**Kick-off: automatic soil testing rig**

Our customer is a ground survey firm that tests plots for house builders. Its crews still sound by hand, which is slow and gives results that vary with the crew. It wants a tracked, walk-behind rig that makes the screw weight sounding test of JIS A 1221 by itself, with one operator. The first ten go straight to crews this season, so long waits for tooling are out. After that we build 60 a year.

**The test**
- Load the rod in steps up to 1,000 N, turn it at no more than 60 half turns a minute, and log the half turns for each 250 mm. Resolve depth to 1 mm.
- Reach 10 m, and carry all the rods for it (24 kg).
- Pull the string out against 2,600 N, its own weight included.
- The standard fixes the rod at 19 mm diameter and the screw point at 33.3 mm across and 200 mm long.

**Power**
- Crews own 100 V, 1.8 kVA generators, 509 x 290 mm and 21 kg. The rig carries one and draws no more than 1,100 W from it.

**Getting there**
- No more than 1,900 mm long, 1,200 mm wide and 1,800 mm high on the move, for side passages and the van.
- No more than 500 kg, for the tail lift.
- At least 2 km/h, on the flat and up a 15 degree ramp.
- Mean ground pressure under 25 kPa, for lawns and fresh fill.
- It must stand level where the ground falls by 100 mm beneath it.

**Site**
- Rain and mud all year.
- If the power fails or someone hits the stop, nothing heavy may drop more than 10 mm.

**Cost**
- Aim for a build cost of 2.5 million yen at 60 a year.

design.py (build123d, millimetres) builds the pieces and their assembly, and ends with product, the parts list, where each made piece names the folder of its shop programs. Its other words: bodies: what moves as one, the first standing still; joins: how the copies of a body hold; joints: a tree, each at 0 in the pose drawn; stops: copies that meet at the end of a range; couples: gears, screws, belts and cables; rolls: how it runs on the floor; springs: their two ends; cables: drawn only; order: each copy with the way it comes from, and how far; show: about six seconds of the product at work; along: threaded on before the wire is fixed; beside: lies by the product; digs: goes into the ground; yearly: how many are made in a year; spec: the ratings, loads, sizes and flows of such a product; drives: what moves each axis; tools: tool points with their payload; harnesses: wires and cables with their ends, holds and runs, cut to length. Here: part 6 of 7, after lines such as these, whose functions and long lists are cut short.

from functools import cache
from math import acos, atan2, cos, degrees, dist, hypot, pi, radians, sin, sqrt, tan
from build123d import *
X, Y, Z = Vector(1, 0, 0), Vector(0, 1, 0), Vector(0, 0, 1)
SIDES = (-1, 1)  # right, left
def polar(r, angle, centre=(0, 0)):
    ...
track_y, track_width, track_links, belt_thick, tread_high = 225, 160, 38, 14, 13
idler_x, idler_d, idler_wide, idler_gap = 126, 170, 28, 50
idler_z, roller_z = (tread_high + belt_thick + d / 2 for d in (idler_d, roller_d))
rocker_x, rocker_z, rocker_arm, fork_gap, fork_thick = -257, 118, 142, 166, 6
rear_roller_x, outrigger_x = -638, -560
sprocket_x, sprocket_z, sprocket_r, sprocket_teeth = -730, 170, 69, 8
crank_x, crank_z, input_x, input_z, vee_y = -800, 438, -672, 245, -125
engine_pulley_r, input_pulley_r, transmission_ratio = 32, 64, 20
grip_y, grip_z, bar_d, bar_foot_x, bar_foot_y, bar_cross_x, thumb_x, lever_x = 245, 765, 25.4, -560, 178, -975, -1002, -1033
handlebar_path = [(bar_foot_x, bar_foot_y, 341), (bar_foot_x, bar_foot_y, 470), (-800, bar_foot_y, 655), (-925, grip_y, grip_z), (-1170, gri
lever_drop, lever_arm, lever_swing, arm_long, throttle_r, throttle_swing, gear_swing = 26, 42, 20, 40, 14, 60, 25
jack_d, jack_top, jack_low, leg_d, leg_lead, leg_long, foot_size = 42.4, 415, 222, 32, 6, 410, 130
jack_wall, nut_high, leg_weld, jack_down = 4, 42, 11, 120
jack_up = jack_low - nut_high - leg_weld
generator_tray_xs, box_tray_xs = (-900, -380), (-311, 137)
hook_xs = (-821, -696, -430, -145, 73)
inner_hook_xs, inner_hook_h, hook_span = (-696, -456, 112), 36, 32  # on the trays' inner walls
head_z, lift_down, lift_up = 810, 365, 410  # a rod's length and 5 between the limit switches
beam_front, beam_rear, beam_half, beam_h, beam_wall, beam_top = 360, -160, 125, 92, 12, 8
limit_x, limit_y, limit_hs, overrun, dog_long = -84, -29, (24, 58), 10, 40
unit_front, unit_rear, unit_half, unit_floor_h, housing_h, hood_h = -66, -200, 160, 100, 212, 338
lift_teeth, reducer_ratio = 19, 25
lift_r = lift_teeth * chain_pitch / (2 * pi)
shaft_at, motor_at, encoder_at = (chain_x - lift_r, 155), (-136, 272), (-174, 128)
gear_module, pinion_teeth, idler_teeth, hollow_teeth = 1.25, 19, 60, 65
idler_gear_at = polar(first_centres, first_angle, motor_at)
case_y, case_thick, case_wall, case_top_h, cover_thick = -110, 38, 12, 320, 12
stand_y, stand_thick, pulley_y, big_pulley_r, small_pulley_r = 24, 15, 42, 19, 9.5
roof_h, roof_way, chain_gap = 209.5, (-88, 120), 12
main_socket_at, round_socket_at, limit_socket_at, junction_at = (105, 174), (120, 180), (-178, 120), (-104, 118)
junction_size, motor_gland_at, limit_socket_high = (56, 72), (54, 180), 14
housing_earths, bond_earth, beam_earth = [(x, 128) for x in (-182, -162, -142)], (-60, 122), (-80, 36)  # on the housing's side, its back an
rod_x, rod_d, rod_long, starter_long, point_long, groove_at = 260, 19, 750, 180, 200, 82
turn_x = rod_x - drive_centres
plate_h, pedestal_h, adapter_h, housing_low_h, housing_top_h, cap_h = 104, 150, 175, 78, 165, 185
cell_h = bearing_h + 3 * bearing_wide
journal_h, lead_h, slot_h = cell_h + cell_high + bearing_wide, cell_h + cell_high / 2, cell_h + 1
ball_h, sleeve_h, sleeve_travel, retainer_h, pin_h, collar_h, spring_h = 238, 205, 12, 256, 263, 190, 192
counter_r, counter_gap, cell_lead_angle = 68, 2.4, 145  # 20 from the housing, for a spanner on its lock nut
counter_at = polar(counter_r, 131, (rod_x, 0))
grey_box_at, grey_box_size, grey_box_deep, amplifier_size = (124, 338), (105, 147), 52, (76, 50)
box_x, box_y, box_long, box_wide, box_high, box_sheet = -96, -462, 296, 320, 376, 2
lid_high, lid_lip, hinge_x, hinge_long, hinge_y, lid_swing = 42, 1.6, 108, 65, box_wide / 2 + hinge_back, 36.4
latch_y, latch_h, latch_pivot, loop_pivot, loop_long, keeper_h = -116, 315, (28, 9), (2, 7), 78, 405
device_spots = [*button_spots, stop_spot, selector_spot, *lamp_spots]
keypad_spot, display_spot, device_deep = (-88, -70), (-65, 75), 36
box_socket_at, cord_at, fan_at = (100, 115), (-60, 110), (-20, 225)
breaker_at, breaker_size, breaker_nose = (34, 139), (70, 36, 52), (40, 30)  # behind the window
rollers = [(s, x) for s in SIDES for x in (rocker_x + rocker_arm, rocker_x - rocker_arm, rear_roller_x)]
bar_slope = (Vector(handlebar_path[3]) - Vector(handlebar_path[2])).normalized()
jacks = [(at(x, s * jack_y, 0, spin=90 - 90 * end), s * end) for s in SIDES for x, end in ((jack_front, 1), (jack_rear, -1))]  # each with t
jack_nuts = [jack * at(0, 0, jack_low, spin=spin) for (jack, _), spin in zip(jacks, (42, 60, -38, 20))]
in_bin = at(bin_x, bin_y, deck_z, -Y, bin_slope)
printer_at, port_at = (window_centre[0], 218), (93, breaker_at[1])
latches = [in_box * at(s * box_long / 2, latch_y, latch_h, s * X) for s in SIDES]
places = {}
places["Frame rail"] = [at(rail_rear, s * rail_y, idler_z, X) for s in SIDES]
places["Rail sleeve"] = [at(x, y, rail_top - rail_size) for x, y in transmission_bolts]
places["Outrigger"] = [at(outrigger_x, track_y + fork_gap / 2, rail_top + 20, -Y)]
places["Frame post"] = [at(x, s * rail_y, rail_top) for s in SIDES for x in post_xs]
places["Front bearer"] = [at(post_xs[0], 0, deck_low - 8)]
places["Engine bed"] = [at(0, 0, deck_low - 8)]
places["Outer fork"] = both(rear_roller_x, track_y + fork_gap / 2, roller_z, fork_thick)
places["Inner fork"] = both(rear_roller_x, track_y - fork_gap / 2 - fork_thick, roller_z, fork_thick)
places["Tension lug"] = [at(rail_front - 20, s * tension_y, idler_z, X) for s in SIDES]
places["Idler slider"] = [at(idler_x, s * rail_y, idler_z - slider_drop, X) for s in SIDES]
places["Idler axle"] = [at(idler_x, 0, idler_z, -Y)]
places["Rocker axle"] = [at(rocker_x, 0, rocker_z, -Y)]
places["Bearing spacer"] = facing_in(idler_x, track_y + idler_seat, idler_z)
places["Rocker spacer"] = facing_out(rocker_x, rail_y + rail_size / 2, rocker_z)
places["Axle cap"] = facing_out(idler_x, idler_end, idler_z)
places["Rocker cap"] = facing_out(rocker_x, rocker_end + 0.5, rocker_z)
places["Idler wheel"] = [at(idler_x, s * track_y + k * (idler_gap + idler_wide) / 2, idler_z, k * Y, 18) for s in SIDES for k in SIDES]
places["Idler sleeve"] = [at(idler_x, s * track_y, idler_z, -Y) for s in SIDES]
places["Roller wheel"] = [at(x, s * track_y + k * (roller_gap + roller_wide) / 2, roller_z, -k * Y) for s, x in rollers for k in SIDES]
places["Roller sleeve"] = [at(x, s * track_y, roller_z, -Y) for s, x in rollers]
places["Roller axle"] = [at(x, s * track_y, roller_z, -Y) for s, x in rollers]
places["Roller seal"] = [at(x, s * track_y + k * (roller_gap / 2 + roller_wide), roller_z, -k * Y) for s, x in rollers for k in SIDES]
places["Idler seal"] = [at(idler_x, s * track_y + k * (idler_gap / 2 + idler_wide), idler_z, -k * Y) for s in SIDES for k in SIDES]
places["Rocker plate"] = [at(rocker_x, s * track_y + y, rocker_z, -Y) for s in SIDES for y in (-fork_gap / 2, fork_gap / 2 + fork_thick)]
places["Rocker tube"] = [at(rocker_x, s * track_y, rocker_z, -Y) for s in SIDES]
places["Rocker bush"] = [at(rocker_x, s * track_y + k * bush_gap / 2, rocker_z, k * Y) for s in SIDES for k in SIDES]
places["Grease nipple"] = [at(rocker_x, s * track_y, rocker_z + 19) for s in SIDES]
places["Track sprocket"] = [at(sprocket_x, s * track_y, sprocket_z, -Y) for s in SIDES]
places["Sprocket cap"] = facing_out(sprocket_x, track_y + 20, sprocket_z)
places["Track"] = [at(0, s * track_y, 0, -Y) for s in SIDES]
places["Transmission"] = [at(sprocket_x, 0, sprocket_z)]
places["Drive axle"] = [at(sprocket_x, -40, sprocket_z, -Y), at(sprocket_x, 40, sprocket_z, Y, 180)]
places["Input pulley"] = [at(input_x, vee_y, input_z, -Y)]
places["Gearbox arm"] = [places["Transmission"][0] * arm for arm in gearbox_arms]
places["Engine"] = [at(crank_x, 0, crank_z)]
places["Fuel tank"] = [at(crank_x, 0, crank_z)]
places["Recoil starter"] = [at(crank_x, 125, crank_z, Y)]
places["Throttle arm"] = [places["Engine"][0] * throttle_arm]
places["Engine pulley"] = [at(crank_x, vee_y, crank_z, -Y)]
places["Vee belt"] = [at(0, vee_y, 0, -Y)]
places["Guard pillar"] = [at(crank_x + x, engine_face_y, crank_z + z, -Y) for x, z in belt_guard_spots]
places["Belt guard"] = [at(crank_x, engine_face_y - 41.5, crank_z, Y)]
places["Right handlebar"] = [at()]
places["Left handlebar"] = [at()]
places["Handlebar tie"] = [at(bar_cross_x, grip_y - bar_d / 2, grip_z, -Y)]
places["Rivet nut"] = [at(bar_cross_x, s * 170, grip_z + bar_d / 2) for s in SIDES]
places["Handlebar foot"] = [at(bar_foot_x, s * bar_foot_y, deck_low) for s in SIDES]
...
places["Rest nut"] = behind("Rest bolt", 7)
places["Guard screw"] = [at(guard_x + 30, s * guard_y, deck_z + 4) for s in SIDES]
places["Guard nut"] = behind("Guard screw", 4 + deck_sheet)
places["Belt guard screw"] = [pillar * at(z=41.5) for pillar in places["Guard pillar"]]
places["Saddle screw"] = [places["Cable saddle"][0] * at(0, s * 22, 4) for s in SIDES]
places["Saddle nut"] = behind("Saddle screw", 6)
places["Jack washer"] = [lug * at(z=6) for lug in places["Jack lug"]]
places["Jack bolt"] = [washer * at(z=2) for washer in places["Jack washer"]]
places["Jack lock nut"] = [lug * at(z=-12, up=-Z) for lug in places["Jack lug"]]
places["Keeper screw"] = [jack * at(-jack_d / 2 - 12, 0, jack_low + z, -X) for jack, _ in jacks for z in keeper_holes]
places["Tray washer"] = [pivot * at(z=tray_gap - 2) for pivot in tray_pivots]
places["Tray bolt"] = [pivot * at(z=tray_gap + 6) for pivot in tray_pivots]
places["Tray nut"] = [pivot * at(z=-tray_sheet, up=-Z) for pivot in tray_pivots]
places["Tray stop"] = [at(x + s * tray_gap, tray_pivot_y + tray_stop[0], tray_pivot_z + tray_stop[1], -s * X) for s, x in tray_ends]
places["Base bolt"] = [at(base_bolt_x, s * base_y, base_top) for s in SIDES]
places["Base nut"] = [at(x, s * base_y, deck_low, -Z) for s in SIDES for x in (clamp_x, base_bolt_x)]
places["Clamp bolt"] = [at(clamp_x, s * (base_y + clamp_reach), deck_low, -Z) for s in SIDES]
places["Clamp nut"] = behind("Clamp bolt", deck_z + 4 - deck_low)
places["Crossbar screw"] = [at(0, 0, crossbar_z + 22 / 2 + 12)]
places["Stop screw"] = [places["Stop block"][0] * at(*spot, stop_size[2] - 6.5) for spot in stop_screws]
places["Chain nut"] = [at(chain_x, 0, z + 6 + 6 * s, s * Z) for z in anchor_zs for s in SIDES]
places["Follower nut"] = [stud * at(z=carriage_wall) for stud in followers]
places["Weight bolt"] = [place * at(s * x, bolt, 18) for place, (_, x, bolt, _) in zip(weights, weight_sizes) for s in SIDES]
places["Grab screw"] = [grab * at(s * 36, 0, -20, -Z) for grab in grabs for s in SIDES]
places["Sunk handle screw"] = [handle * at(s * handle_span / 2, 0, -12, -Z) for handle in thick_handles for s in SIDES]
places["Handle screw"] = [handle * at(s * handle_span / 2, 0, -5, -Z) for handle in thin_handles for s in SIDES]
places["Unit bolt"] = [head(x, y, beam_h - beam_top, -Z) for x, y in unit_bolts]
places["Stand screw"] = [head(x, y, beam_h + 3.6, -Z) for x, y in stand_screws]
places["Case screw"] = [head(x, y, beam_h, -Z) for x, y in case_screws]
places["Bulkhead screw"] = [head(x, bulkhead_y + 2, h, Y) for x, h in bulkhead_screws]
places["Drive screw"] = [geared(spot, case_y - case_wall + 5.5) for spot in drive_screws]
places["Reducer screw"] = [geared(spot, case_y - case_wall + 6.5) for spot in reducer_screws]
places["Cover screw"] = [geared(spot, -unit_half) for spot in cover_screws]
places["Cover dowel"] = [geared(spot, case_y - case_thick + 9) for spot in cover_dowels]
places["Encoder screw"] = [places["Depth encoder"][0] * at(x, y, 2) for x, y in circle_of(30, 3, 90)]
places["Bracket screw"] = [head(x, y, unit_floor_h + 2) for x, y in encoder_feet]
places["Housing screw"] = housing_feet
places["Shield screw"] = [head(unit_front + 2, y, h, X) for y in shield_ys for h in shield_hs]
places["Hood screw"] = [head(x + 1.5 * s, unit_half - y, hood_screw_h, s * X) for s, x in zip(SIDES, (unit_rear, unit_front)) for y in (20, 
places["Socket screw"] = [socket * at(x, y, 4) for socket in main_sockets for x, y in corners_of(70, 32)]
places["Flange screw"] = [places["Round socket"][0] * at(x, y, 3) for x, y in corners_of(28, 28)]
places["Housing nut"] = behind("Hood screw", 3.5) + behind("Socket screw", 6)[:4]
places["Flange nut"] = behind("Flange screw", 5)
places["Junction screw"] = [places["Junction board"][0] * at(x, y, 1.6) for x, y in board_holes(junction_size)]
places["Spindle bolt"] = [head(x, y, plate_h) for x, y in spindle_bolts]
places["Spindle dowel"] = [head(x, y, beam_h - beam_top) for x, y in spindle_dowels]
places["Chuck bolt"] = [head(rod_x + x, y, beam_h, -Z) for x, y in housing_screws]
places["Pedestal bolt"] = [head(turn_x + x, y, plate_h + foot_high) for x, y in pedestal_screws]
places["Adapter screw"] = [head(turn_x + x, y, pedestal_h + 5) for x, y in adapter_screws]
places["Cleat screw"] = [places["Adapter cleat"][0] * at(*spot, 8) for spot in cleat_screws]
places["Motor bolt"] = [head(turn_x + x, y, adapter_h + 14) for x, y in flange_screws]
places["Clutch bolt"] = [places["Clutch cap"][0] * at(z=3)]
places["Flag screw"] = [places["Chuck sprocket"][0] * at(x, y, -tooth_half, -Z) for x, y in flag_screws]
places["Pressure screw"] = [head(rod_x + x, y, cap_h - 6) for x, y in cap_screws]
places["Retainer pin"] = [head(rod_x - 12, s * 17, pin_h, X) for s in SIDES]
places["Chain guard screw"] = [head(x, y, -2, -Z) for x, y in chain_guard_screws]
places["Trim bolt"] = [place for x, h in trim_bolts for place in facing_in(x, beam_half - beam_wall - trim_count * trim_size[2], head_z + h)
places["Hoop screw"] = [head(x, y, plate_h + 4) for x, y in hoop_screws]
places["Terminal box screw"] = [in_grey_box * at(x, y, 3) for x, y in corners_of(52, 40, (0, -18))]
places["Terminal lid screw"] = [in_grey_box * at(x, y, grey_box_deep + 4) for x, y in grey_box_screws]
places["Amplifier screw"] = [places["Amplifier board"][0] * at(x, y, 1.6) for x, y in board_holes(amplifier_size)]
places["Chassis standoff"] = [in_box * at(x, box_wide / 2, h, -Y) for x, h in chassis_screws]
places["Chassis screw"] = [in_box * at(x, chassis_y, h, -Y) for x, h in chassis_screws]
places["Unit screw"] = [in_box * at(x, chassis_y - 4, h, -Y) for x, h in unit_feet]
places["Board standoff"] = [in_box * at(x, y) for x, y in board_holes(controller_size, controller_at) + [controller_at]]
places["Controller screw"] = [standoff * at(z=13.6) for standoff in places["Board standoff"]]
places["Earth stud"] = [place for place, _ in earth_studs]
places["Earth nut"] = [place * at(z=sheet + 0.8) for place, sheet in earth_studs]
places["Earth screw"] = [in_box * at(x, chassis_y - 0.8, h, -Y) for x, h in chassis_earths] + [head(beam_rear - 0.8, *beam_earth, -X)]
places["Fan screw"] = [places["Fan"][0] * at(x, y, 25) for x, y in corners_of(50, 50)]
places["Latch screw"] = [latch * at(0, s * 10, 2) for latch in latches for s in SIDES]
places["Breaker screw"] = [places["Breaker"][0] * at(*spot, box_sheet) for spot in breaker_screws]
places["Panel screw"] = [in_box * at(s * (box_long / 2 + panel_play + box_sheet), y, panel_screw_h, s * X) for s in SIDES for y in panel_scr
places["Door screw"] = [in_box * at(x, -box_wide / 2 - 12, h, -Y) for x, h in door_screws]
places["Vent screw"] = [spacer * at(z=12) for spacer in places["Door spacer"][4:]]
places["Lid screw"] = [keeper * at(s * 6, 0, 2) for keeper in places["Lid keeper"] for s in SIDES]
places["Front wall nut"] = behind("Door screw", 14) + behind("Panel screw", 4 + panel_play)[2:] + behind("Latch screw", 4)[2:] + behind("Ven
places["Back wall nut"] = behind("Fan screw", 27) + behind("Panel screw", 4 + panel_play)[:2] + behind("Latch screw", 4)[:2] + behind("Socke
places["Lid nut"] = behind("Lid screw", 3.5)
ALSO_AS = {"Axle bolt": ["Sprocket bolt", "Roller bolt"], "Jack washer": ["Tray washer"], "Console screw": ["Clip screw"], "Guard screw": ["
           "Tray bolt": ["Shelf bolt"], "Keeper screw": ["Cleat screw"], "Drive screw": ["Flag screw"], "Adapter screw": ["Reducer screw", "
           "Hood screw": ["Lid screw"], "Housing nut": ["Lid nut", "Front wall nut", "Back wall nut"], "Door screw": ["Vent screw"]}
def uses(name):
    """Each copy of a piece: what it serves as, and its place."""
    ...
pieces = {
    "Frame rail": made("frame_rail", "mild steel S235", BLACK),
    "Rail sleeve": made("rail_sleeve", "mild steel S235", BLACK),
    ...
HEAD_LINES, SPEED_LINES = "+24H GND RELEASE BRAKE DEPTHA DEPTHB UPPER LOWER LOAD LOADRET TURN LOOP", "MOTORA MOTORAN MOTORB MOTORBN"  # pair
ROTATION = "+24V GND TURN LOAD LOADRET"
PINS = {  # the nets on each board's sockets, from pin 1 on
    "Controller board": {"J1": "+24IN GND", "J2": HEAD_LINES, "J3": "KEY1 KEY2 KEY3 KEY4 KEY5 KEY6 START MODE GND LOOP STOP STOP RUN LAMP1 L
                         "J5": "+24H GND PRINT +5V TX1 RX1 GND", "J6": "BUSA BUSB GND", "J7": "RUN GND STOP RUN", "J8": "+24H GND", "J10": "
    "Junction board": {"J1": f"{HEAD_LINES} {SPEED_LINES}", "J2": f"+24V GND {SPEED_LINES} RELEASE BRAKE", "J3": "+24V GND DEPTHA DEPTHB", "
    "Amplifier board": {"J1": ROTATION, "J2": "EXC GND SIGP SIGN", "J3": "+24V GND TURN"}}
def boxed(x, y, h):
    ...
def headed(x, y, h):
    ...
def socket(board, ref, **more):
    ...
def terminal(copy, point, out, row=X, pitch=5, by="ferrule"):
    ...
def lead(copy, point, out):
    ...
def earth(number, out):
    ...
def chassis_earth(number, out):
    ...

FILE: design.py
def breaker_poles(x):
    return terminal("Breaker-1", (places["Breaker"][0] * Pos(x, 0, -breaker_size[2])).position, Y, Z, 18)


def box_contacts(y, h):
    return terminal("Main socket-1", boxed(8 - box_long / 2, box_socket_at[0] + y, box_socket_at[1] + h), X, Y, 3, "spring")


def head_contacts(y, h):
    return terminal("Main inlet-1", headed(unit_rear + 8, main_socket_at[0] + y, main_socket_at[1] + h), X, Y, 3, "spring")


def round_contacts(h, pitch):
    """Crimp contacts, each in an insulating chamber of its own."""
    return terminal("Round socket-1", headed(unit_front - 8, round_socket_at[0], round_socket_at[1] + h), -X, Y, pitch)


def tied(number, bundle):
    mount = places["Tie mount"][number - 1]
    return {"tie": f"Tie mount-{number}", "at": (mount * Pos(0, 0, 5.1 + bundle / 2)).position, "along": mount.x_axis.direction}


def gripped(name, number=1, height=12):
    place = places[name][number - 1]
    return {"by": f"{name}-{number}", "at": (place * Pos(0, 0, height)).position, "along": place.z_axis.direction}


def pin(end, net, nets):
    """The pin of an end that carries a net: a board's own, or else they count on in the order of the nets."""
    return str((PINS[end["board"][:-2]][end["ref"]] if "board" in end else nets).split().index(net) + 1)


def colour(net, k):
    return WIRE_COLOURS.get(net, ("brown", "grey", "orange", "violet", "yellow", "pink", "white")[k % 7])


def cores(nets, amps, first={}, last={}):
    return [[net, pin(first, net, nets), pin(last, net, nets), colour(net, k), amps * (net != "PE")] for k, net in enumerate(nets.split())]


def link(name, after, first, last, nets, kind, amps, *way, d=None, cover=None, **holds):
    """A harness between two ends: single wires of one size, or a cable of diameter d."""
    leads = cores(nets, amps, first, last)
    made_of = {"cables": [{"kind": kind, "d": d, "from": "a", "to": "b", "cores": leads}]} if d else {"wires": [[net, f"a.{a}", f"b.{b}", f"{kind} {hue}", load] for net, a, b, hue, load in leads]}
    run = ["a", *way, "b"]
    return {"name": name, "after": after, "ends": {"a": first, "b": last}, "holds": holds, "runs": [{"via": run, "cover": cover} if cover else run], **made_of}


# Rails
#   100 V AC, 11 A: generator, Mains cord, breaker (15 A), filter; from there to the power supply and, through the contactor, to both inverters.
#   200 V three-phase, 2.3 A each: Lift inverter to lift motor, Chuck inverter to chuck motor, through Main cable and Conduit.
#   24 V, 2.5 A: power supply, fused at 2 A on the controller (+24H) and at 0.5 A on the junction board (+24V, for the sensors).
#   LOOP, 24 V, 0.5 A: +24H, led back from the head. Either plug of the Main cable breaks it, as does the Round plug, and the contactor drops; the live side of each has the female contacts.
#   RUN, 24 V, 0.5 A: LOOP, behind the stop button and the contactor's holding contact. It feeds the contactor's coil.
#   RELEASE, 24 V, 0.4 A: RUN, behind the lift inverter's brake relay, which opens when the inverter stops or trips. It feeds the lift brake.
#   5 V, 1 A: the controller's converter, for processor, keypad, display and data port. 5 V, 20 mA: the amplifier's regulator, for the load cell.
#   Earth: the cord's to a stud of its own; from the box, one wire each to chassis, door, panel and the Main socket's earth contact; from the chassis to both inverters, the power supply and its 0 V.
#   In the head the Main inlet's earth contact goes to a stud of the lift housing; lift motor, chuck motor and head frame each have a stud and a wire of their own. All stud seats are masked.
# Drivers and inputs
#   Brake: Q1 of the controller, in series with the relay. Two-way suppressor diodes take the energy of its coil and the contactor's, so that both drop at once.
#   Motor encoder: two driven pairs to the lift inverter. Depth encoder, limit switches and turn counter: optocouplers U5 to U9.
#   The limit switches are normally closed, and also hold the lift inverter's two direction inputs: it stops at a limit or a broken wire without the processor.
#   Load cell: the amplifier, a balanced screened pair, the difference amplifier U10, and the processor's ADC.
#   All these pass the junction board and the Main cable. Fan: J8. Lamps: Q2 and Q3. The engine's stop switch earths its ignition.
WIRE_COLOURS = {"L": "black", "N": "white", "PE": "green-yellow", "GND": "blue", "+24IN": "red", "+24H": "red", "+24V": "red", "+5V": "red", "EXC": "red"}
LIFT, CHUCK, SIGNALS, LIMITS = "U1 V1 W1", "U2 V2 W2", PINS["Junction board"]["J1"], PINS["Junction board"]["J4"].removesuffix(" -")
IN_BOX, IN_UNIT, IN_HOUSING, IN_HEAD = "Breaker-1", "Junction screw-1", "Flange screw-1", "Round plug-1"  # the steps after which wires are laid
saddle = places["Cable saddle"][0] * Pos(0, 0, 16)
bar_down = (Vector(handlebar_path[1]) - Vector(handlebar_path[2])).normalized()
devices = dict(zip(["k1", "k2", "k3", "k4", "k5", "k6", "start", "reset", "stop", "mode", "lamp1", "lamp2"],
                   zip([f"{name}-{k + 1}" for name in ("Push button", "Start button", "Stop button", "Selector", "Pilot lamp") for k in range(len(places[name]))], device_spots)))
commons = ["board.9", "mode.2", "start.2", "k6.2", "k3.2", "k5.2", "k2.2", "k4.2", "k1.2"]
button_pins = ["k1.1", "k2.1", "k3.1", "k4.1", "k5.1", "k6.1", "start.1", "mode.1", None, "stop.1", "stop.2", "reset.1", "reset.2", "lamp1.2", "lamp2.2", "lamp1.1"]
harnesses = [
    {"name": "Mains cord", "after": "Mains plug-1",
     "ends": {"plug": {"on": "Generator front-1", "drawn": "Mains plug-1", "by": "mould", "at": (places["Mains plug"][0] * Pos(0, -38, 17)).position, "out": -Z},
              "jacket": {"by": "strip", "at": boxed(20 - box_long / 2, *cord_at), "along": X},
              "breaker": {**breaker_poles(-22), "after": IN_BOX}, "earth": {**earth(1, -Y), "after": IN_BOX}},
     "holds": {"gland": gripped("Cord gland")},
     "runs": [["plug", 150, "gland", 32, "jacket"], {"via": ["jacket", 170, "breaker"], "cover": "sleeve"}, ["jacket", 195, boxed(-100, -62, 50), "earth"]],
     "cables": [{"kind": "3x2 cable", "d": 9, "from": "plug", "to": "jacket", "cores": cores("L N PE", 11)}],
     "wires": [["L", "jacket.1", "breaker.1", "2 mm2 black", 11], ["N", "jacket.2", "breaker.2", "2 mm2 white", 11], ["PE", "jacket.3", "earth.1", "2 mm2 green-yellow"]]},
    link("Filter feed", IN_BOX, breaker_poles(22), terminal("Mains filter-1", boxed(-25, 125, 70), -X, Z, 10), "L N", "2 mm2", 11, 260, boxed(-60, -50, 85), "floor", 170, cover="sleeve", floor=tied(7, 7)),
    link("Contactor feed", IN_BOX, terminal("Mains filter-1", boxed(0, 106, 52), -Y, pitch=10), terminal("Contactor-1", boxed(64, 76, 52), -Y, pitch=10), "L N", "2 mm2", 10, 100),
    link("Supply feed", IN_BOX, terminal("Mains filter-1", boxed(5, 106, 90), -Y, pitch=10), terminal("Power supply-1", boxed(75, 70, 177), -Z, pitch=9), "L N", "2 mm2", 1, 135),
    link("Lift feed", IN_BOX, terminal("Contactor-1", boxed(70, 100, 108), Z, pitch=10), terminal("Lift inverter-1", boxed(-75, 95, 173), -Z, pitch=9), "L N", "2 mm2", 8, 180),
    link("Chuck feed", IN_BOX, terminal("Contactor-1", boxed(70, 125, 108), Z, pitch=10), terminal("Chuck inverter-1", boxed(15, 125, 173), -Z, pitch=9), "L N", "2 mm2", 8, 85),
    link("Resistor leads", IN_BOX, lead("Braking resistor-1", boxed(118, 128, 243), Z), terminal("Lift inverter-1", boxed(-75, 120, 277), Z, pitch=9), "P PR", "0.75 mm2 silicone", 1, 145, "wall", 125, wall=tied(6, 4)),
    link("Lift output", IN_BOX, terminal("Lift inverter-1", boxed(-85, 72, 173), -Z, pitch=9), box_contacts(8, 11), LIFT, "0.75 mm2", 2.3, 90),
    link("Chuck output", IN_BOX, terminal("Chuck inverter-1", boxed(0, 55, 173), -Z, pitch=9), box_contacts(-2, 0), CHUCK, "0.75 mm2", 2.3, 175, boxed(-65, 66, 125)),
    link("Speed feedback", IN_BOX, terminal("Lift inverter-1", boxed(-75, 42, 173), -Z, pitch=3.5), box_contacts(-19, 0), SPEED_LINES, "2x2x0.14 screened cable", 0.02, 105, d=4),
    link("Head signals", IN_BOX, socket("Controller", "J2"), box_contacts(-5, -11), HEAD_LINES, "6x2x0.25 screened cable", 0.5, 215, boxed(-68, 15, 85), boxed(-90, 70, 102), d=6.1),
    link("Lift interlock", IN_BOX, socket("Controller", "J10"), terminal("Lift inverter-1", boxed(-60, 36, 195), -Y, pitch=3.5), PINS["Controller board"]["J10"], "AWG22", 0.4, 220, cover="ties"),
    link("Socket earth", IN_BOX, earth(2, Y), box_contacts(21, -11), "PE", "2 mm2", 0, 140),
    link("Chassis earth", IN_BOX, earth(3, Y), chassis_earth(1, -Z), "PE", "2 mm2", 0, 115),
    link("Supply earth", IN_BOX, chassis_earth(2, X), terminal("Power supply-1", boxed(85, 95, 177), -Z), "PE", "2 mm2", 0, 80),
    link("Lift inverter earth", IN_BOX, chassis_earth(3, Z), terminal("Lift inverter-1", boxed(-55, 125, 173), -Z), "PE", "2 mm2", 0, 55),
    link("Chuck inverter earth", IN_BOX, chassis_earth(4, Z), terminal("Chuck inverter-1", boxed(-22, 132, 173), -Z), "PE", "2 mm2", 0, 42),
    {"name": "0 V earth", "after": IN_BOX, "ends": {"supply": terminal("Power supply-1", boxed(88, 128, 177), -Z), "chassis": chassis_earth(5, (-1, 0, 1))}, "runs": [["supply", 70, "chassis"]],
     "wires": [["GND>PE", "supply.1", "chassis.1", "0.75 mm2 green-yellow"]]},
    link("Door earth", "@door", earth(4, X), earth(7, -Z), "PE", "2 mm2", 0, 150),
    link("Panel earth", "@panel", earth(5, Y), earth(6, -X), "PE", "2 mm2", 0, 150),
    link("24 V", IN_BOX, terminal("Power supply-1", boxed(80, 56, 190), -Y, pitch=9), socket("Controller", "J1"), "+24IN GND", "0.75 mm2", 2, 200),
    {"name": "Contactor coil", "after": IN_BOX, "ends": {"board": socket("Controller", "J7"), "coil": terminal("Contactor-1", boxed(70, 76, 95), -Y, pitch=9)}, "runs": [["board", 130, "coil"]],
     "wires": [[net, f"board.{k}", f"coil.{k}", f"AWG22 {colour(net, k)}", 0.5] for k, net in enumerate(PINS["Controller board"]["J7"].split(), 1)]},
    link("Inverter bus", IN_BOX, socket("Controller", "J6"), terminal("Chuck inverter-1", boxed(-10, 36, 190), -Y, pitch=3.5), "BUSA BUSB GND", "3x0.14 screened cable", 0.05, 200, d=4),
    link("Bus link", IN_BOX, terminal("Chuck inverter-1", boxed(15, 36, 225), -Y, pitch=3.5), terminal("Lift inverter-1", boxed(-65, 36, 225), -Y, pitch=3.5), "BUSA BUSB GND", "3x0.14 screened cable", 0.05, 120, d=4),
    link("Fan leads", IN_BOX, lead("Fan-1", boxed(27 - box_long / 2, fan_at[0], fan_at[1] - 28), X), socket("Controller", "J8"), "+24H GND", "AWG24", 0.1, 220),
    {"name": "Printer and port", "after": IN_BOX,
     "ends": {"board": socket("Controller", "J5"), "printer": terminal("Printer-1", boxed(80, -110, 180), Y, pitch=3.5, by="spring"), "port": terminal("Data port-1", boxed(port_at[0], -136, port_at[1]), Y, pitch=3.5, by="spring")},
     "runs": [["board", 185, "printer"], ["board", 140, "port"]],
     "wires": [[net, f"board.{k + 1}", f"printer.{k + 1}" if k < 3 else f"port.{k - 2}", f"AWG22 {colour(net, k)}", 0.5] for k, net in enumerate(PINS["Controller board"]["J5"].split())]},
    {"name": "Keypad and display", "after": "@panel",
     "ends": {"board": socket("Controller", "J4"), "keypad": terminal("Keypad-1", boxed(*keypad_spot, box_high - 14), -Z, pitch=3.5, by="spring"),
              "display": terminal("Display-1", boxed(display_spot[0], 45, box_high - 22), -Z, pitch=3.5, by="spring")},
     "holds": {"low": tied(2, 4.8), "high": tied(3, 4.8)},
     "runs": [{"via": ["board", 175, boxed(-105, -95, 85), "low", 96, "high"], "cover": "ties"}, ["high", 125, "keypad"], ["high", 200, "display"]],
     "wires": [[net, f"board.{k + 1}", f"{('keypad', 'display')[k // 4]}.{k % 4 + 1}", f"AWG24 {colour(net, k)}", 0.1] for k, net in enumerate(PINS["Controller board"]["J4"].split())]},
    {"name": "Buttons", "after": "@panel",
     "ends": {"board": socket("Controller", "J3"), **{key: terminal(copy, boxed(*spot, box_high - device_deep), -Z, pitch=8, by="solder") for key, (copy, spot) in devices.items()}},
     "holds": {"low": tied(4, 7.4), "high": tied(5, 7.4), "keys": {"at": boxed(85, -82, 300), "along": -X}, "lamps": {"at": boxed(100, -10, 300), "along": Y}},
     "runs": [{"via": ["board", 150, "low", 96, "high"], "cover": "ties"}, ["high", 80, "keys"], ["high", 110, "lamps"], ["high", 100, "stop"], ["high", 105, "start"],
              *[["keys", (130, 90, 60)[k % 3], f"k{k + 1}"] for k in range(6)],
              ["lamps", 65, "reset"], ["lamps", 90, "mode"], ["lamps", 150, "lamp1"], ["lamps", 140, "lamp2"]],
     "wires": [[net, f"board.{k}", to, f"AWG22 {colour(net, k)}", 0.5] for k, (net, to) in enumerate(zip(PINS["Controller board"]["J3"].split(), button_pins), 1) if to]
     + [["GND", a, b, "AWG24 blue", 0.01] for a, b in zip(commons, commons[1:])] + [["+24H", "lamp1.1", "lamp2.1", "AWG24 red", 0.02]]},
    {"name": "Main cable", "after": "Box plug-1",
     "ends": {"head": {"on": "Main inlet-1", "drawn": "Head plug-1", "by": "heavy-duty 25", "at": (places["Head plug"][0] * Pos(0, 0, 86)).position, "out": -X},
              "box": {"on": "Main socket-1", "drawn": "Box plug-1", "by": "heavy-duty 25", "at": (places["Box plug"][0] * Pos(-56, 0, 38)).position, "out": Y}},
     "holds": {"saddle": {"by": "Cable saddle-1", "at": saddle.position, "along": saddle.x_axis.direction}},
     "runs": [["head", 975, (-640, 110, 955), (-724, 90, 830), "saddle", 565, (-400, 10, 620), (-320, -160, 530), "box"]],
     "cables": [{"kind": "23x0.25 screened hybrid robot cable with its motor triples and signal pairs in screens of their own", "d": 18, "from": "head", "to": "box",
                 "cores": [[net, a, b, hue, 0.5] if net in SIGNALS.split() else [net, a, b, f"{hue} 0.75 mm2", amps] for net, a, b, hue, amps in cores(f"{LIFT} {CHUCK} {SIGNALS}", 2.3)]
                 + [["PE", "PE", "PE", "green-yellow 1.5 mm2", 0]]}]},
    link("Inlet earth", IN_HOUSING, head_contacts(21, 0), earth(8, Z), "PE", "1.5 mm2", 0, 60),
    {"name": "Lift motor cable", "after": IN_HOUSING,
     "ends": {"inlet": head_contacts(0, 11), "earth": earth(9, Z), "jacket": {"by": "strip", "at": headed(unit_rear + 14, *motor_gland_at), "along": X, "body": "head"},
              "motor": {**lead("Lift motor-1", headed(motor_at[0] - 82, case_y + 155, motor_at[1] + 4), Y), "after": "Housing screw-1", "fitted_in_place": True}},
     "holds": {"gland": gripped("Motor gland")},
     "runs": [["motor", 160, headed(-232, 78, 258), headed(-248, 56, 205), "gland", 26, "jacket"], ["jacket", 90, headed(-160, 80, 183), "inlet"], ["jacket", 140, headed(-150, 100, 172), "earth"]],
     "cables": [{"kind": "4x0.75 cable", "d": 6.4, "from": "motor", "to": "jacket", "cores": cores(f"{LIFT} PE", 2.3)}],
     "wires": [[net, f"jacket.{a}", "earth.1" if net == "PE" else f"inlet.{a}", f"0.75 mm2 {hue}", amps] for net, a, _, hue, amps in cores(f"{LIFT} PE", 2.3)]},
    link("Chuck motor wires", IN_HOUSING, head_contacts(16, 11), round_contacts(6, 6), CHUCK, "0.75 mm2", 2.3, 115, cover="twisted"),
    link("Chuck motor earth", IN_HOUSING, earth(10, Z), round_contacts(0, 6), "PE", "0.75 mm2", 0, 100),
    link("Head frame earth", "Earth screw-6", earth(11, -Z), {"on": "Earth screw-6", "by": "ring M4", "at": headed(beam_rear, *beam_earth), "out": Z, "row": -X}, "PE", "2 mm2", 0, 100),
    link("Junction feed", IN_UNIT, head_contacts(0, -11), socket("Junction", "J1"), SIGNALS, "AWG24", 0.5, 100),
    link("Rotation signals", IN_UNIT, socket("Junction", "J5"), round_contacts(-6, 2.6), PINS["Junction board"]["J5"], "AWG24", 0.5, 90, cover="twisted"),
    link("Limit socket wires", IN_UNIT, terminal("Limit socket-1", headed(*limit_socket_at, unit_floor_h), Z, Y, 2.5, "solder"), socket("Junction", "J4"), LIMITS, "AWG24", 0.04, 130, headed(-150, 105, 140), cover="twisted"),
    link("Brake and encoder lead", "Housing screw-1", lead("Lift motor-1", headed(*roof_way, motor_at[1] - 48.6), -Z), socket("Junction", "J2"), PINS["Junction board"]["J2"], "4x2x0.14 screened cable", 0.4, 115, d=5.4),
    link("Depth encoder lead", IN_UNIT, lead("Depth encoder-1", headed(encoder_at[0] + 13.5, 86, encoder_at[1] + 13.5), (1, 0, 1)), socket("Junction", "J3"), "+24V GND DEPTHA DEPTHB", "4x0.14 cable", 0.05, 65, d=3.8),
    {"name": "Limit switch leads", "after": "Proximity switch-1",
     "ends": {"plug": {"on": "Limit socket-1", "by": "M12 4", "at": headed(*limit_socket_at, beam_h - limit_socket_high), "out": -Z, "exit": -Y, "after": "Unit bolt-4"},
              **{key: lead(f"Proximity switch-{k + 1}", headed(limit_x - 20, limit_y, limit_hs[k]), -X) for k, key in enumerate(("lower", "upper"))}},
     "holds": {"wall": tied(1, 6)},
     "runs": [["lower", 160, headed(beam_rear, -5, 38), "wall"], ["upper", 155, headed(beam_rear, -5, 48), "wall"], ["wall", 41, "plug"]],
     "cables": [{"kind": "3x0.14 cable", "d": 3.5, "from": key, "to": "plug", "cores": [[net, a, pin({}, net, LIMITS), hue, amps] for net, a, _, hue, amps in cores(f"+24V GND {key.upper()}", 0.02)]}
                for key in ("lower", "upper")]},
    {"name": "Conduit", "after": IN_HEAD,
     "ends": {"plug": {"on": "Round socket-1", "drawn": "Round plug-1", "by": "M23 13", "at": (places["Round plug"][0] * Pos(0, 0, 58)).position, "out": X},
              "motor": terminal("Chuck motor-1", headed(grey_box_at[0] - 8, 72, grey_box_at[1] - 27), -Z, pitch=6), "board": socket("Amplifier", "J1", fitted_in_place=True),
              "bridge": {"by": "splice", "at": headed(88, 96, 312), "along": Z, "body": "head"}},
     "holds": {"gland": gripped("Conduit gland")},
     "runs": [{"via": ["plug", 137, "gland"], "cover": "conduit 12"}, ["gland", 65, "motor"], ["gland", 65, "bridge"], ["gland", 135, headed(104, 102, 330), "board"]],
     "cables": [{"kind": "3x2x0.14 screened cable", "d": 4, "from": "plug", "to": "board", "cores": [[net, str(int(a) + 4), a, hue, amps] for net, a, _, hue, amps in cores(ROTATION, 0.1)]}],
     "wires": [[net, "plug.PE" if net == "PE" else f"plug.{a}", f"motor.{a}", f"0.75 mm2 {hue}", amps] for net, a, _, hue, amps in cores(f"{CHUCK} PE", 2.3)]
     + [["LOOPFEED>LOOP", "plug.10", "bridge.1", "AWG24 orange", 0.5], ["LOOP", "bridge.1", "plug.11", "AWG24 orange", 0.5]]},
    link("Load cell lead", IN_HEAD, lead("Load cell-1", headed(*polar(36, cell_lead_angle, (rod_x, 0)), lead_h), (*polar(1, cell_lead_angle), 0)), socket("Amplifier", "J2", fitted_in_place=True),
         "EXC GND SIGP SIGN", "4x0.14 screened cable", 0.02, 8.5, "seal", 185, headed(185, 72, 165), "gland", 145, headed(130, 102, 330), d=4, seal=gripped("Lead seal", height=2.5), gland=gripped("Lead gland")),
    link("Engine stop lead", "Engine stop-1", lead("Engine stop-1", (places["Engine stop"][0] * Pos(0, 21, -14)).position, -bar_slope), terminal("Engine-1", (crank_x + 160, 125, crank_z + 75), Y, pitch=10, by="bullet"),
         "KILL CASE", "2x0.5 cable", 0.5, 152, "bar", 120, d=5, bar={"tie": "Left handlebar-1", "at": Vector(handlebar_path[2]) + 110 * bar_down - (bar_d / 2 + 2.6) * Y, "along": bar_down}),
    link("Turn counter lead", IN_HEAD, lead("Turn counter-1", headed(*counter_at, plate_h + 18), Z), socket("Amplifier", "J3", fitted_in_place=True),
         "+24V GND TURN", "3x0.14 cable", 0.02, 175, headed(205, 62, 185), "gland", 125, headed(150, 102, 330), d=4, gland=gripped("Lead gland", 2)),
]


# ---- What moves as one
def every(*names):
    listed = {use: name for name, more in ALSO_AS.items() for use in more}
    return [f"{listed.get(name, name)}-{k + 1}" for name in names for k, (use, _) in enumerate(uses(listed.get(name, name))) if use == name]


def share(k, parts, *names):
    """The k-th of so many equal shares of each piece's copies."""
    return [copy for name in names for n, copy in enumerate(every(name)) if n * parts // len(places[name]) == k]


def span(first, last):
    """The pieces from first to last, in the order of the bill of materials."""
    names = list(pieces)
    return names[names.index(first):names.index(last) + 1]


HANDS = ("right", "left")
JACKS = [f"{end} {hand}" for hand in HANDS for end in ("front", "rear")]
LATCHES = ("rear latch", "front latch")
ROLLERS = [f"{hand} {place} roller" for hand in HANDS for place in ("front", "middle", "rear")]
spare_rods = every("Sounding rod")[1:]
generator_hooks = [hook for hook, x in zip(every("Strap hook"), hook_xs + inner_hook_xs) if x < generator_tray_xs[1]]
box_hooks = [hook for hook in every("Strap hook") if hook not in generator_hooks]
bodies = {
    "chuck": ["Sounding rod-1", "Joint screw-1", "Joint screw-2"] + every(
        "Starter rod", "Screw point", "Chuck shaft", "Chuck sprocket", "Turn flag", "Flag screw", "Sprocket key", "Sleeve key", "Shaft nut", "Seal sleeve", "Roller bearing inner",
        "Angular bearing inner", "Cell spacer", "Sleeve guide", "Sleeve spring", "Chuck ball", "Retainer", "Retainer pin", "Keeper ring"),
    "sleeve": every("Chuck sleeve"),
    "chuck motor": every("Chuck motor shaft", "Pedestal bearing inner", "Clutch spacer", "Chuck clutch inner", "Chuck clutch outer", "Inner clutch key", "Clutch cup",
                         "Slip hub key", "Slip hub", "Slip hub nut", "Motor sprocket", "Clutch cap", "Clutch bolt"),
    "lift sprocket": every("Reducer output", "Lift sprocket", "Pulley stub", "Stand bearing inner", "Shaft pulley"),
    "hollow gear": every("Transmission shaft", "Shaft key", "Reducer input", "Hollow gear", "Lift clutch inner", "Lift clutch outer", "Clutch shim", "Case bearing inner", "Cover bearing inner"),
    "idler gear": every("Idler gear", "Gear bearing outer"),
    "lift rotor": every("Lift rotor", "Motor pinion"),
    "encoder": every("Encoder shaft", "Encoder pulley"),
    "gearbox input": every("Input pulley"),
    "crankshaft": every("Engine pulley"),
    "gear lever": every("Gear lever"),
    "shift arm": ["Gearbox arm-3"],
    "throttle": every("Throttle lever"),
    "throttle arm": every("Throttle arm"),
    "window": every("Printer window", "Hinge leaf", "Window knob"),
    "inlet cover": every("Inlet cover"),
    "lid": every(*span("Box lid", "Hexagon key"), "Lid screw", "Lid nut"),
}
for k, hand in enumerate(HANDS):
    bodies[f"{hand} track"] = share(k, 2, "Drive axle", "Track sprocket", "Sprocket cap", "Sprocket bolt")
    bodies[f"{hand} idler"] = share(k, 2, "Idler wheel", "Idler sleeve", "Idler bearing outer", "Idler seal")
    bodies[f"{hand} rocker"] = share(k, 2, "Rocker plate", "Rocker tube", "Rocker bush", "Grease nipple") + [c for n in (0, 1) for c in share(3 * k + n, 6, "Roller axle", "Wheel bearing inner", "Roller bolt")]
    bodies[f"{hand} lever"] = share(k, 2, "Steering lever")
    bodies[f"{hand} clutch arm"] = share(k, 3, "Gearbox arm")
    bodies[f"{hand} locking pin"] = share(k, 2, "Locking pin")
for k, name in enumerate(ROLLERS):
    bodies[name] = share(k, 6, "Roller wheel", "Roller sleeve", "Wheel bearing outer", "Roller seal")
for k, name in enumerate(JACKS):
    bodies[f"{name} jack"] = share(k, 4, "Jack leg")
    bodies[f"{name} nut"] = share(k, 4, "Jack nut")
for k, name in enumerate(LATCHES):
    bodies[name], bodies[f"{name} loop"] = share(k, 2, "Latch lever"), share(k, 2, "Latch loop")
on_head = every(*span("Beam side", "Hoop rung"), *span("Junction board", "Motor gland nut"), "Main inlet", "Head plug", "Round socket", "Round plug", "Limit socket",
                *span("Gear bearing inner", "Pedestal bearing outer"), *span("Follower nut", "Amplifier screw"), "Reducer screw", "Shield screw", "Cleat screw") + ["Tie mount-1"]
on_head += every("Earth stud")[7:] + every("Earth nut")[7:] + every("Earth screw")[-1:]
on_box = every("Carry handle")[4:] + every("Handle backing")[1:] + every("Handle screw")[2:] + every("Socket screw")[4:]
bodies = {"frame": ["Deck plate-1"], "head": [c for c in on_head if c not in sum(bodies.values(), on_box)], **bodies}


# ---- Joins
def joined(kind, first, second):
    """Joins the copies of two pieces (or two lists of copies) share by share."""
    a, b = (every(n) if isinstance(n, str) else n for n in (first, second))
    count = max(len(a), len(b))
    return [[a[k * len(a) // count], b[k * len(b) // count], kind] for k in range(count)]


def welded(base, *names):
    """MIG welds."""
    return [join for name in names for join in joined("weld", name, base)]


def welded_between(base, *names):
    return [[a, b, "weld"] for a in every(*names) for b in every(base)]


# Screws that have no lock nut are set with medium thread locker.
joins = [
    *joined("crimp", "Rivet nut", "Handlebar tie"), *welded(every("Deck cross")[1:3] + every("Base bearer", "Nose tie"), "Deck sleeve"),
    *welded("Frame rail", "Rail sleeve", "Rail nut", "Outrigger", "Frame post", "Tension lug"), *welded("Outrigger", "Outer fork", "Inner fork"),
    *welded("Front bearer", every("Frame post")[::3]), *welded("Engine bed", every("Frame post")[1::3], every("Frame post")[2::3]),
    *welded("Rocker tube", "Rocker plate"), *joined("press", "Rocker bush", "Rocker tube"),
    *joined("press", "Idler sleeve", "Idler wheel"), *joined("press", "Idler bearing outer", "Idler wheel"), *joined("press", "Idler seal", "Idler wheel"), *joined("press", "Roller seal", "Roller wheel"),
    *joined("press", "Roller sleeve", "Roller wheel"), *joined("press", "Wheel bearing outer", "Roller wheel"), *joined("press", "Wheel bearing inner", "Roller axle"),
    *welded(bars := every("Right handlebar", "Left handlebar"), "Handlebar tie", "Handlebar foot"),
    *joined("press", "Grip", bars), *joined("clamp", "Lever bracket", bars), *joined("clamp", every("Throttle bracket", "Gear bracket"), bars), *joined("clamp", "Engine stop", "Left handlebar"),
    *welded("Guard rod", "Console", "Guard foot", "Engine hood"), *welded("Rest post", "Rest foot", "Rest rung", "Rest bar"),
    *welded("Deck plate", "Deck side", "Deck cross", "Base bearer", "Nose tie", "Deck nose", "Ring post", "Tray lug", "Tray arm", "Rack hoop", "Apron side", every("Jack lug")[::2]),
    *welded_between("Deck side", "Deck cross", "Base bearer"), *welded("Deck side", "Nose tie", "Eye plate", "Lashing loop", every("Jack lug")[1::2]),
    *welded("Deck nose", "Nose tie"), *welded("Deck shelf", ["Deck cross-1"], "Shelf lug"),
    *welded("Ring post", "Pole ring"), *welded("Rack hoop", "Rack rail"),
    *welded_between("Bin side", "Bin floor", "Bin roof"), *welded("Apron side", "Bin side", "Bin apron"), *welded("Bin floor", "Bin handle"),
    *joined("glue", "Bin trim", "Bin side"), *joined("glue", "Apron trim", "Apron side"),
    *welded("Bin side", "Pocket side"), *welded_between("Pocket side", "Pocket back", "Pocket front"),
    *welded("Jack tube", "Jack ear"), *welded("Generator tray", generator_hooks, "Tray chock"), *welded("Box tray", box_hooks),
    *joined("rests", "Generator", "Generator tray"), *joined("rests", "Box foot", "Box tray"),  # both are strapped down as well
    *joined("tie", straps := every("Generator strap", "Cross strap"), "Generator"), *joined("tie", straps, generator_hooks[1:3]), *joined("tie", straps, generator_hooks[3:]),
    *joined("rests", spare_rods, "Bin floor"), *joined("rests", spare_rods[5:], spare_rods[:4] + spare_rods[5:8] + spare_rods[9:10]),
    *welded("Base tube", "Crush sleeve", "Base tie", "Base plate"), *welded("Mast", "Base plate", "Mast cap", "Mast rail", "Chain backing", "Chain anchor", "Limit dog"),
    *welded_between("Beam side", "Beam end", "Beam web"), *welded("Beam top", "Beam side", "Beam end", "Carriage side", "Limit bracket"),
    *welded("Carriage side", "Carriage front", "Carriage cap"), *welded(["Carriage side-2"], "Buffer seat"), *joined("press", "Slide pad", "Carriage side"),
    *welded("Hoop foot", "Main hoop", "Side hoop"), *welded("Main hoop", "Side hoop", "Hoop rung"),
    *joined("press", every("Roller bearing inner", "Angular bearing inner"), "Chuck shaft"),
    *joined("glue", "Lift sprocket", "Reducer output"), *joined("glue", "Motor pinion", "Lift rotor"), *joined("glue", "Pulley stub", "Lift sprocket"),  # retaining compound; the keys carry the torque
    *joined("press", "Gear bearing outer", "Idler gear"), *joined("press", "Idler pin", "Gear case"),
    *joined("press", "Lift clutch outer", "Hollow gear"), *joined("press", "Lift clutch inner", "Transmission shaft"), *joined("press", "Cover dowel", "Gear case"),
    *joined("press", "Case bearing outer", "Gear case"), *joined("press", "Cover bearing outer", "Gear cover"), *joined("press", "Stand bearing outer", "Bearing stand"),
    *joined("press", every("Case bearing inner", "Cover bearing inner"), "Transmission shaft"), *joined("press", "Stand bearing inner", "Lift sprocket"),
    *joined("clamp", "Shaft pulley", "Pulley stub"), *joined("clamp", "Encoder pulley", "Encoder shaft"), *joined("snap", "Service plug", "Lift housing"),
    *joined("press", "Spindle dowel", "Beam top"), *joined("press", "Pedestal bearing outer", "Motor pedestal"),
    *joined("press", every("Chuck clutch outer", "Pedestal bearing inner"), "Clutch cup"), *joined("glue", "Lead seal", "Chuck housing"), *joined("glue", "Sleeve guide", "Chuck shaft"),
    *welded("Lift housing", "Lift roof"), *joined("snap", "Roof grommet", "Lift roof"), *joined("glue", "Bulkhead seal", "Bulkhead"),
    *joined("press", every("Housing nut", "Flange nut"), "Lift housing"), *joined("press", "Front wall nut", "Box front"), *joined("press", "Back wall nut", "Box back"), *joined("press", "Lid nut", "Box lid"),
    *joined("press", "Lower seal", "Chuck housing"), *joined("press", "Upper seal", "Pressure plate"),
    *welded("Box floor", walls := every("Box front", "Box back")), *welded("Box front", "Box back"), *welded("Vent hood", every("Door spacer")[4:]),
    *welded("Panel", "Panel hinge"), *welded("Box lid", "Lid hinge"), *joined("glue", every("Lid trim", "Key clip"), "Box lid"),
    *joined("clamp", "Key clip", "Hexagon key"), *joined("glue", "Lid bumper", "Box back"), *joined("glue", "Window knob", "Printer window"),
    *joined("glue", "Box foot", "Box floor"), *joined("glue", "Window hinge", "Box door"), *joined("glue", "Hinge leaf", "Printer window"), *welded("Box door", every("Door spacer")[:4]),
    *joined("press", "Chassis standoff", "Box back"), *joined("press", every("Board standoff") + every("Earth stud")[:4], "Box floor"), *joined("press", every("Earth stud")[7:], "Lift housing"),
    *joined("press", every("Earth stud")[4:7], every("Box back", "Panel", "Box door")), *joined("glue", "Door seal", "Box door"), *joined("glue", "Filter mat", "Vent hood"),
    *joined("snap", every("Keypad", "Display", "Panel blank"), "Panel"), *joined("snap", "Printer", "Box front"),
    *joined("glue", ["Tie mount-1"], ["Beam end-2"]), *joined("glue", every("Tie mount")[1:5], walls[::-1]), *joined("glue", every("Tie mount")[5:], ["Box back-1", "Box floor-1"]),
    *joined("press", every("Head plug", "Box plug"), every("Main inlet", "Main socket")), *joined("press", "Round plug", "Round socket"),  # locked by their own levers and ring
    *joined("press", "Mains plug", "Generator front"),
]


# ---- Joints and drives
def hinge(name, on, point, axis, **more):
    return {"name": name, "type": "hinge", "on": on, "moves": name, "at": point, "axis": axis, **more}


def slide(name, on, point, low, high, **more):
    return {"name": name, "type": "slide", "on": on, "moves": name, "at": point, "axis": Z, "range": [low, high], **more}


def couple(follows, drive, ratio, follower, driver, **more):
    return {"follows": follows, "drive": drive, **({"ratio": ratio} if ratio else {}), "between": [follower, driver], **more}


def pulled(arm, lever, ratio):
    return {"follows": arm, "drive": lever, "ratio": ratio, "cable": True}


# To pass along a rod, the sleeve is pressed down and the chuck turned on by hand, on its freewheel, until its marks stand between the grooves.
# The balls then ride on the rod's three lands, past both sets of grooves, and hold the sleeve down until the marks are turned onto the grooves again.
# The box's lid hangs on the hinge pins by open hooks and lifts straight off, so it need not swing past the mast. Turned upright over the panel it hooks
# under the same pins, folds shut and is latched; shut, the fixed leaves keep its hooks on the pins.
joints = [
    slide("lift", "frame", (0, 0, head_z), -lift_down, lift_up, moves="head"),
    hinge("chuck", "head", (rod_x, 0, head_z + cell_h), -Z),
    slide("sleeve", "chuck", (rod_x, 0, head_z + ball_h), -sleeve_travel, 0),
    hinge("chuck motor", "head", (turn_x, 0, head_z + plate_h), -Z),
    *[hinge(name, "head", (x, y, head_z + h), Y) for name, (x, h), y in (("lift sprocket", shaft_at, 0), ("hollow gear", shaft_at, case_y - 25), ("idler gear", idler_gear_at, case_y - 25),
                                                                         ("lift rotor", motor_at, case_y), ("encoder", encoder_at, pulley_y))],
    hinge("gearbox input", "frame", (input_x, vee_y, input_z), Y),
    hinge("crankshaft", "frame", (crank_x, vee_y, crank_z), Y),
    hinge("gear lever", "frame", places["Gear lever"][0].position, Y, range=[-gear_swing, gear_swing], holds_by=["Gear bracket-1", "Gear lever-1"]),
    hinge("shift arm", "frame", places["Gearbox arm"][2].position, -Y, range=[-gear_swing, gear_swing]),
    hinge("throttle", "frame", places["Throttle lever"][0].position + 28 * Z, -Z, range=[0, throttle_swing], holds_by="hand"),
    hinge("throttle arm", "frame", places["Throttle arm"][0].position, -Y, range=[0, throttle_swing * throttle_r / arm_long]),
    hinge("window", "frame", (places["Window hinge"][0] * Pos(0, -2, 5)).position, X, range=[0, 100], holds_by=["Window hinge-1", "Hinge leaf-1"]),
    hinge("lid", "frame", places["Panel hinge"][0].position, Z, type="turn-slide", about=X, range={"slide": [0, box_wide], "turn": [0, lid_swing]}, holds_by="hand", comes_out=True),
    hinge("inlet cover", "head", places["Inlet cover"][0].position, Y, slack=True),
    *[hinge(f"{hand} locking pin", "frame", place.position, X, slack=True) for hand, place in zip(HANDS, places["Locking pin"])],
]
couples = [
    couple("lift sprocket", "lift", degrees(1 / lift_r), "Lift sprocket-1", "Lift chain-1"),
    couple("hollow gear", "lift sprocket", reducer_ratio, "Reducer input-1", "Reducer output-1", unit=True),
    couple("idler gear", "hollow gear", -hollow_teeth / idler_teeth, "Idler gear-1", "Hollow gear-1"),
    couple("lift rotor", "idler gear", -idler_teeth / pinion_teeth, "Motor pinion-1", "Idler gear-1"),
    couple("encoder", "lift sprocket", None, "Encoder pulley-1", "Shaft pulley-1", belt="Encoder belt-1"),
    couple("chuck motor", "chuck", None, "Motor sprocket-1", "Chuck sprocket-1", belt="Drive chain-1"),
    couple("gearbox input", "right track", transmission_ratio, "Input pulley-1", "Drive axle-1", unit=True),  # in top gear; the gear lever also picks low gear and reverse
    couple("left track", "gearbox input", 1 / transmission_ratio, "Drive axle-2", "Input pulley-1", unit=True),
    couple("crankshaft", "gearbox input", None, "Engine pulley-1", "Input pulley-1", belt="Vee belt-1"),
    pulled("shift arm", "gear lever", 1),
    pulled("throttle arm", "throttle", throttle_r / arm_long),
]
stops = [{"joint": "lift", "at": -lift_down, "between": ["Beam side-1", "Buffer-1"]}, {"joint": "lift", "at": lift_up, "between": ["Top buffer-1", "Stop block-1"]},
         {"joint": "sleeve", "at": 0, "between": ["Chuck sleeve-1", "Retainer-1"]}, {"joint": "sleeve", "at": -sleeve_travel, "between": ["Chuck sleeve-1", "Pressure plate-1"]}]
# A 0.4 kW motor gives 2.55 N m at 1500 rpm. Lift: 85.5:1 at 90% gives 196 N m on the 200 N m reducer and a 48 mm radius; the inverter limits the peak to 150%.
# It must raise the head's 1180 N and the hardest pull of 2600 N. Chuck: 30:1 at 90% gives 69 N m on two clutches of 85 N m, and the chain, 2:1 at 95%, 131 at the rod.
# When the point jams, the slip hub lets go at 75 N m +-10%, so the rod gets 157 at most, and the inverter trips on over-torque. That winds a rod joint up to 74 kN:
# 660 MPa on its end faces, and under the stud's proof load of 95 kN.
# Tracks: the engine's 7 N m through 40:1, shared by two side clutches. With the throttle let go, the centrifugal clutch opens and the gearbox's brake holds.
drives = [
    {"joint": "lift", "by": ["Lift motor-1", "Lift rotor-1"], "rated": 4050, "peak": 6000, "speed": 88, "brake": True},
    {"joint": "chuck", "by": ["Chuck motor-1", "Chuck motor shaft-1"], "rated": 125, "peak": 160, "speed": 150},
    {"joint": "right track", "by": ["Engine-1", "Engine pulley-1"], "rated": 200, "peak": 240, "speed": 520, "brake": True},  # for both tracks together
]
for k, (hand, s) in enumerate(zip(HANDS, SIDES)):
    joints += [hinge(f"{hand} track", "frame", (sprocket_x, s * track_y, sprocket_z), Y), hinge(f"{hand} idler", "frame", (idler_x, s * track_y, idler_z), Y),
               hinge(f"{hand} rocker", "frame", (rocker_x, s * track_y, rocker_z), Y, range=[-8, 8], holds_by="load"),
               hinge(f"{hand} lever", "frame", places["Steering lever"][k].position, Y, range=[0, lever_swing], holds_by="hand"),
               hinge(f"{hand} clutch arm", "frame", places["Gearbox arm"][k].position, -Y, range=[0, lever_swing * lever_arm / arm_long])]
    couples.append(pulled(f"{hand} clutch arm", f"{hand} lever", lever_arm / arm_long))
    couples.append(couple(f"{hand} idler", f"{hand} track", None, f"Idler wheel-{2 * k + 1}", f"Track sprocket-{k + 1}", belt=f"Track-{k + 1}"))
for k, (name, (s, x)) in enumerate(zip(ROLLERS, rollers)):
    joints.append(hinge(name, "frame" if x == rear_roller_x else f"{HANDS[s > 0]} rocker", (x, s * track_y, roller_z), Y))
    couples.append(couple(name, f"{HANDS[s > 0]} track", None, f"Roller wheel-{2 * k + 1}", f"Track sprocket-{1 + (s > 0)}", belt=f"Track-{1 + (s > 0)}"))
for k, (name, nut) in enumerate(zip(JACKS, jack_nuts), 1):
    joints += [slide(f"{name} jack", "frame", nut.position, -jack_down, jack_up), hinge(f"{name} nut", "frame", nut.position, -Z, range=[-jack_down * 360 / leg_lead, jack_up * 360 / leg_lead], holds_by=[f"Jack nut-{k}", f"Jack leg-{k}"])]
    couples.append(couple(f"{name} jack", f"{name} nut", leg_lead / 360, f"Jack leg-{k}", f"Jack nut-{k}"))
    stops += [{"joint": f"{name} jack", "at": end, "between": [f"Jack leg-{k}", f"Jack nut-{k}"]} for end in (-jack_down, jack_up)]

for name, latch in zip(LATCHES, latches):
    lever, loop = ((latch * Pos(0, *pivot)).position for pivot in (latch_pivot, loop_pivot))
    joints += [hinge(name, "frame", lever, -latch.x_axis.direction, range=[0, 90], holds_by="hand"), hinge(f"{name} loop", name, loop, -latch.x_axis.direction, slack=True)]


# ---- Order of assembly
def place_of(copy):
    name, _, number = copy.rpartition("-")
    return uses(name)[int(number) - 1][1]


def put(*what, way=None, travel=60, **more):
    """Steps that bring pieces (or lists of copies) in from way, or else each from the side that its own z points to."""
    steps = []
    for item in what:
        ways = {}
        for copy in every(item) if isinstance(item, str) else item:
            ways.setdefault(tuple(round(v, 6) for v in way or place_of(copy).z_axis.direction), []).append(copy)
        steps += [{"put": names, "from": direction, "travel": travel, **more} for direction, names in ways.items()]
    return steps


def singly(name, travel):
    """One copy at a time, for tight places."""
    return put(*[[copy] for copy in every(name)], travel=travel)


def from_sides(*names):
    return [step for name in names for k, s in enumerate(SIDES) for step in put(share(k, 2, name), way=s * Y)]


def rings(name, k=0, parts=1):
    return share(k, parts, f"{name} inner", f"{name} outer")


def group(name, way, *steps, travel=300, **more):
    """Builds a sub-assembly aside, then brings it in."""
    return [{"group": name, "steps": sum(steps, [])}, {"put": [f"@{name}"], "from": way, "travel": travel, **more}]


def twin_wheel(kind, k, parts, middle, bearing):
    (near, far), (near_seal, far_seal) = share(k, parts, f"{kind} wheel"), share(k, parts, f"{kind} seal")
    sleeve, core = share(k, parts, f"{kind} sleeve"), share(k, parts, middle)
    if kind == "Roller":  # its wheels are pressed on over the bearings, whose outer rings the sleeve backs
        wheels = put(core, rings(bearing, 2 * k, 2 * parts), way=-Y) + put(sleeve, rings(bearing, 2 * k + 1, 2 * parts), [far], way=Y) + put([near], way=-Y)
    else:
        wheels = put(sleeve, [near], way=-Y) + put([far], core, way=Y) + put(rings(bearing, k, parts))
    return wheels + put([near_seal], way=-Y) + put([far_seal], way=Y)


order = put("Frame rail", "Rail sleeve", "Rail nut", "Outrigger", "Frame post", "Tension lug", "Front bearer", "Engine bed", way=Z) + put("Inner fork", way=-Z) + from_sides("Outer fork")
order += put(every(*span("Transmission", "Gearbox arm")), way=-Y, path=[31 * Z, -620 * Y])
order += put("Transmission bolt", travel=70)
order += from_sides("Track sprocket") + put("Sprocket cap", "Sprocket bolt", "Idler slider", "Slider screw") + singly("Tension bolt", 85)
order += put("Tension nut", "Idler axle", "Rail screw", "Rocker axle", "Rocker spacer")
for k, (hand, s) in enumerate(zip(HANDS, SIDES)):
    near, far = share(k, 2, "Rocker plate")
    front, middle, rear = [twin_wheel("Roller", n, 6, "Roller axle", "Wheel bearing") for n in range(3 * k, 3 * k + 3)]
    order += group(ROLLERS[3 * k + 2], -Z, rear, put(share(3 * k + 2, 6, "Roller bolt")))
    order += group(f"{hand} rocker", s * Y, put(share(k, 2, "Rocker tube"), [near]), put([far], way=Y), put(share(k, 2, "Rocker bush", "Grease nipple")),
                   group(ROLLERS[3 * k], -Z, front), group(ROLLERS[3 * k + 1], -Z, middle), put(share(k, 2, "Roller bolt")[:4]))
    order += group(f"{hand} idler", s * Y, twin_wheel("Idler", k, 2, "Bearing spacer", "Idler bearing"))
order += put("Axle cap", "Idler bolt", "Rocker cap", "Axle bolt") + put("Track", in_place="wound")  # levered on with the idlers drawn back
order += group("deck", Z, put("Deck side", "Deck cross", "Base bearer", "Nose tie", "Deck sleeve", "Deck nose", "Deck plate", "Ring post", "Pole ring", "Tray lug", "Tray arm", "Rack hoop", every("Jack lug")[::2], way=Z),
               put(every("Jack lug")[1::2], "Lashing loop", "Deck shelf", "Shelf lug", way=-Z), put("Eye plate", "Shelf bolt"), from_sides("Rack rail"),
               group("bin", Z, put(["Bin side-1"], ["Apron side-1"], ["Pocket side-1"], "Bin floor", "Bin handle", "Bin roof", "Bin apron", "Pocket back", "Pocket front",
                                   ["Bin side-2"], ["Apron side-2"], ["Pocket side-2"], way=Y)), put("Bin trim", "Apron trim", way=in_bin.x_axis.direction))
order += put("Deck bolt", travel=70) + singly("Deck nut", 20) + put(every(*span("Engine", "Engine pulley")), way=Z) + put(every("Engine bolt")[::3], path=[31 * Z, -130 * X, 300 * Z])
order += put(every("Engine bolt")[1:3], path=[31 * Z, 130 * X, 300 * Z]) + singly("Engine nut", 12) + put("Vee belt", in_place="wound")
order += singly("Guard pillar", 15) + put("Belt guard", way=Z, travel=400) + singly("Belt guard screw", 15)
order += group("handlebars", Z, put("Handlebar foot", "Right handlebar", "Left handlebar", "Handlebar tie", "Rivet nut", way=Z)) + put("Foot bolt")
order += put(every("Throttle bracket", "Throttle lever"), every("Gear bracket", "Gear lever"), *[share(k, 2, "Lever bracket", "Steering lever") for k in (0, 1)], "Grip", way=-X)
order += put("Engine stop", way=place_of("Engine stop-1").y_axis.direction)
order += group("guard", Z, put("Guard foot", "Guard rod", "Engine hood", "Console", way=Z), group("rest", Z, put("Rest foot", "Rest post", "Rest rung", "Rest bar", way=Z)),
               put("Rest bolt", "Rest nut", "Cable saddle", "Saddle screw", "Saddle nut", "Cable clip", "Clip screw", "Clip nut"))
order += put("Console screw", "Guard screw", every("Wing screw")[:-2]) + [step for k, s in enumerate(SIDES) for step in put(share(k, 2, "Guard nut"), path=[-45 * Z, s * 400 * Y])]
for k, (name, (jack, _)) in enumerate(zip(JACKS, jacks)):
    out = jack.x_axis.direction
    order += group(f"{name} jack", out, put(share(k, 4, "Jack tube"), share(k, 4, "Jack ear"), way=-out), put(share(k, 4, "Jack leg", "Jack nut"), way=-Z),
                   put(share(k, 4, "Jack keeper"), share(k, 4, "Keeper screw"), way=-out))
order += put("Jack washer", "Jack bolt") + singly("Jack lock nut", 20)
order += group("rear tray", Z, put("Generator tray", generator_hooks, "Tray chock")) + put(every("Tray washer")[:2], way=Z) + put(every("Tray bolt")[:2], every("Tray nut")[:2], travel=27)
order += group("front tray", Z, put("Box tray", box_hooks)) + put(every("Tray washer")[2:], way=Z) + put(every("Tray bolt")[2:], every("Tray nut")[2:], travel=27)
order += put("Tray stop", every("Wing screw")[-2:], travel=13)
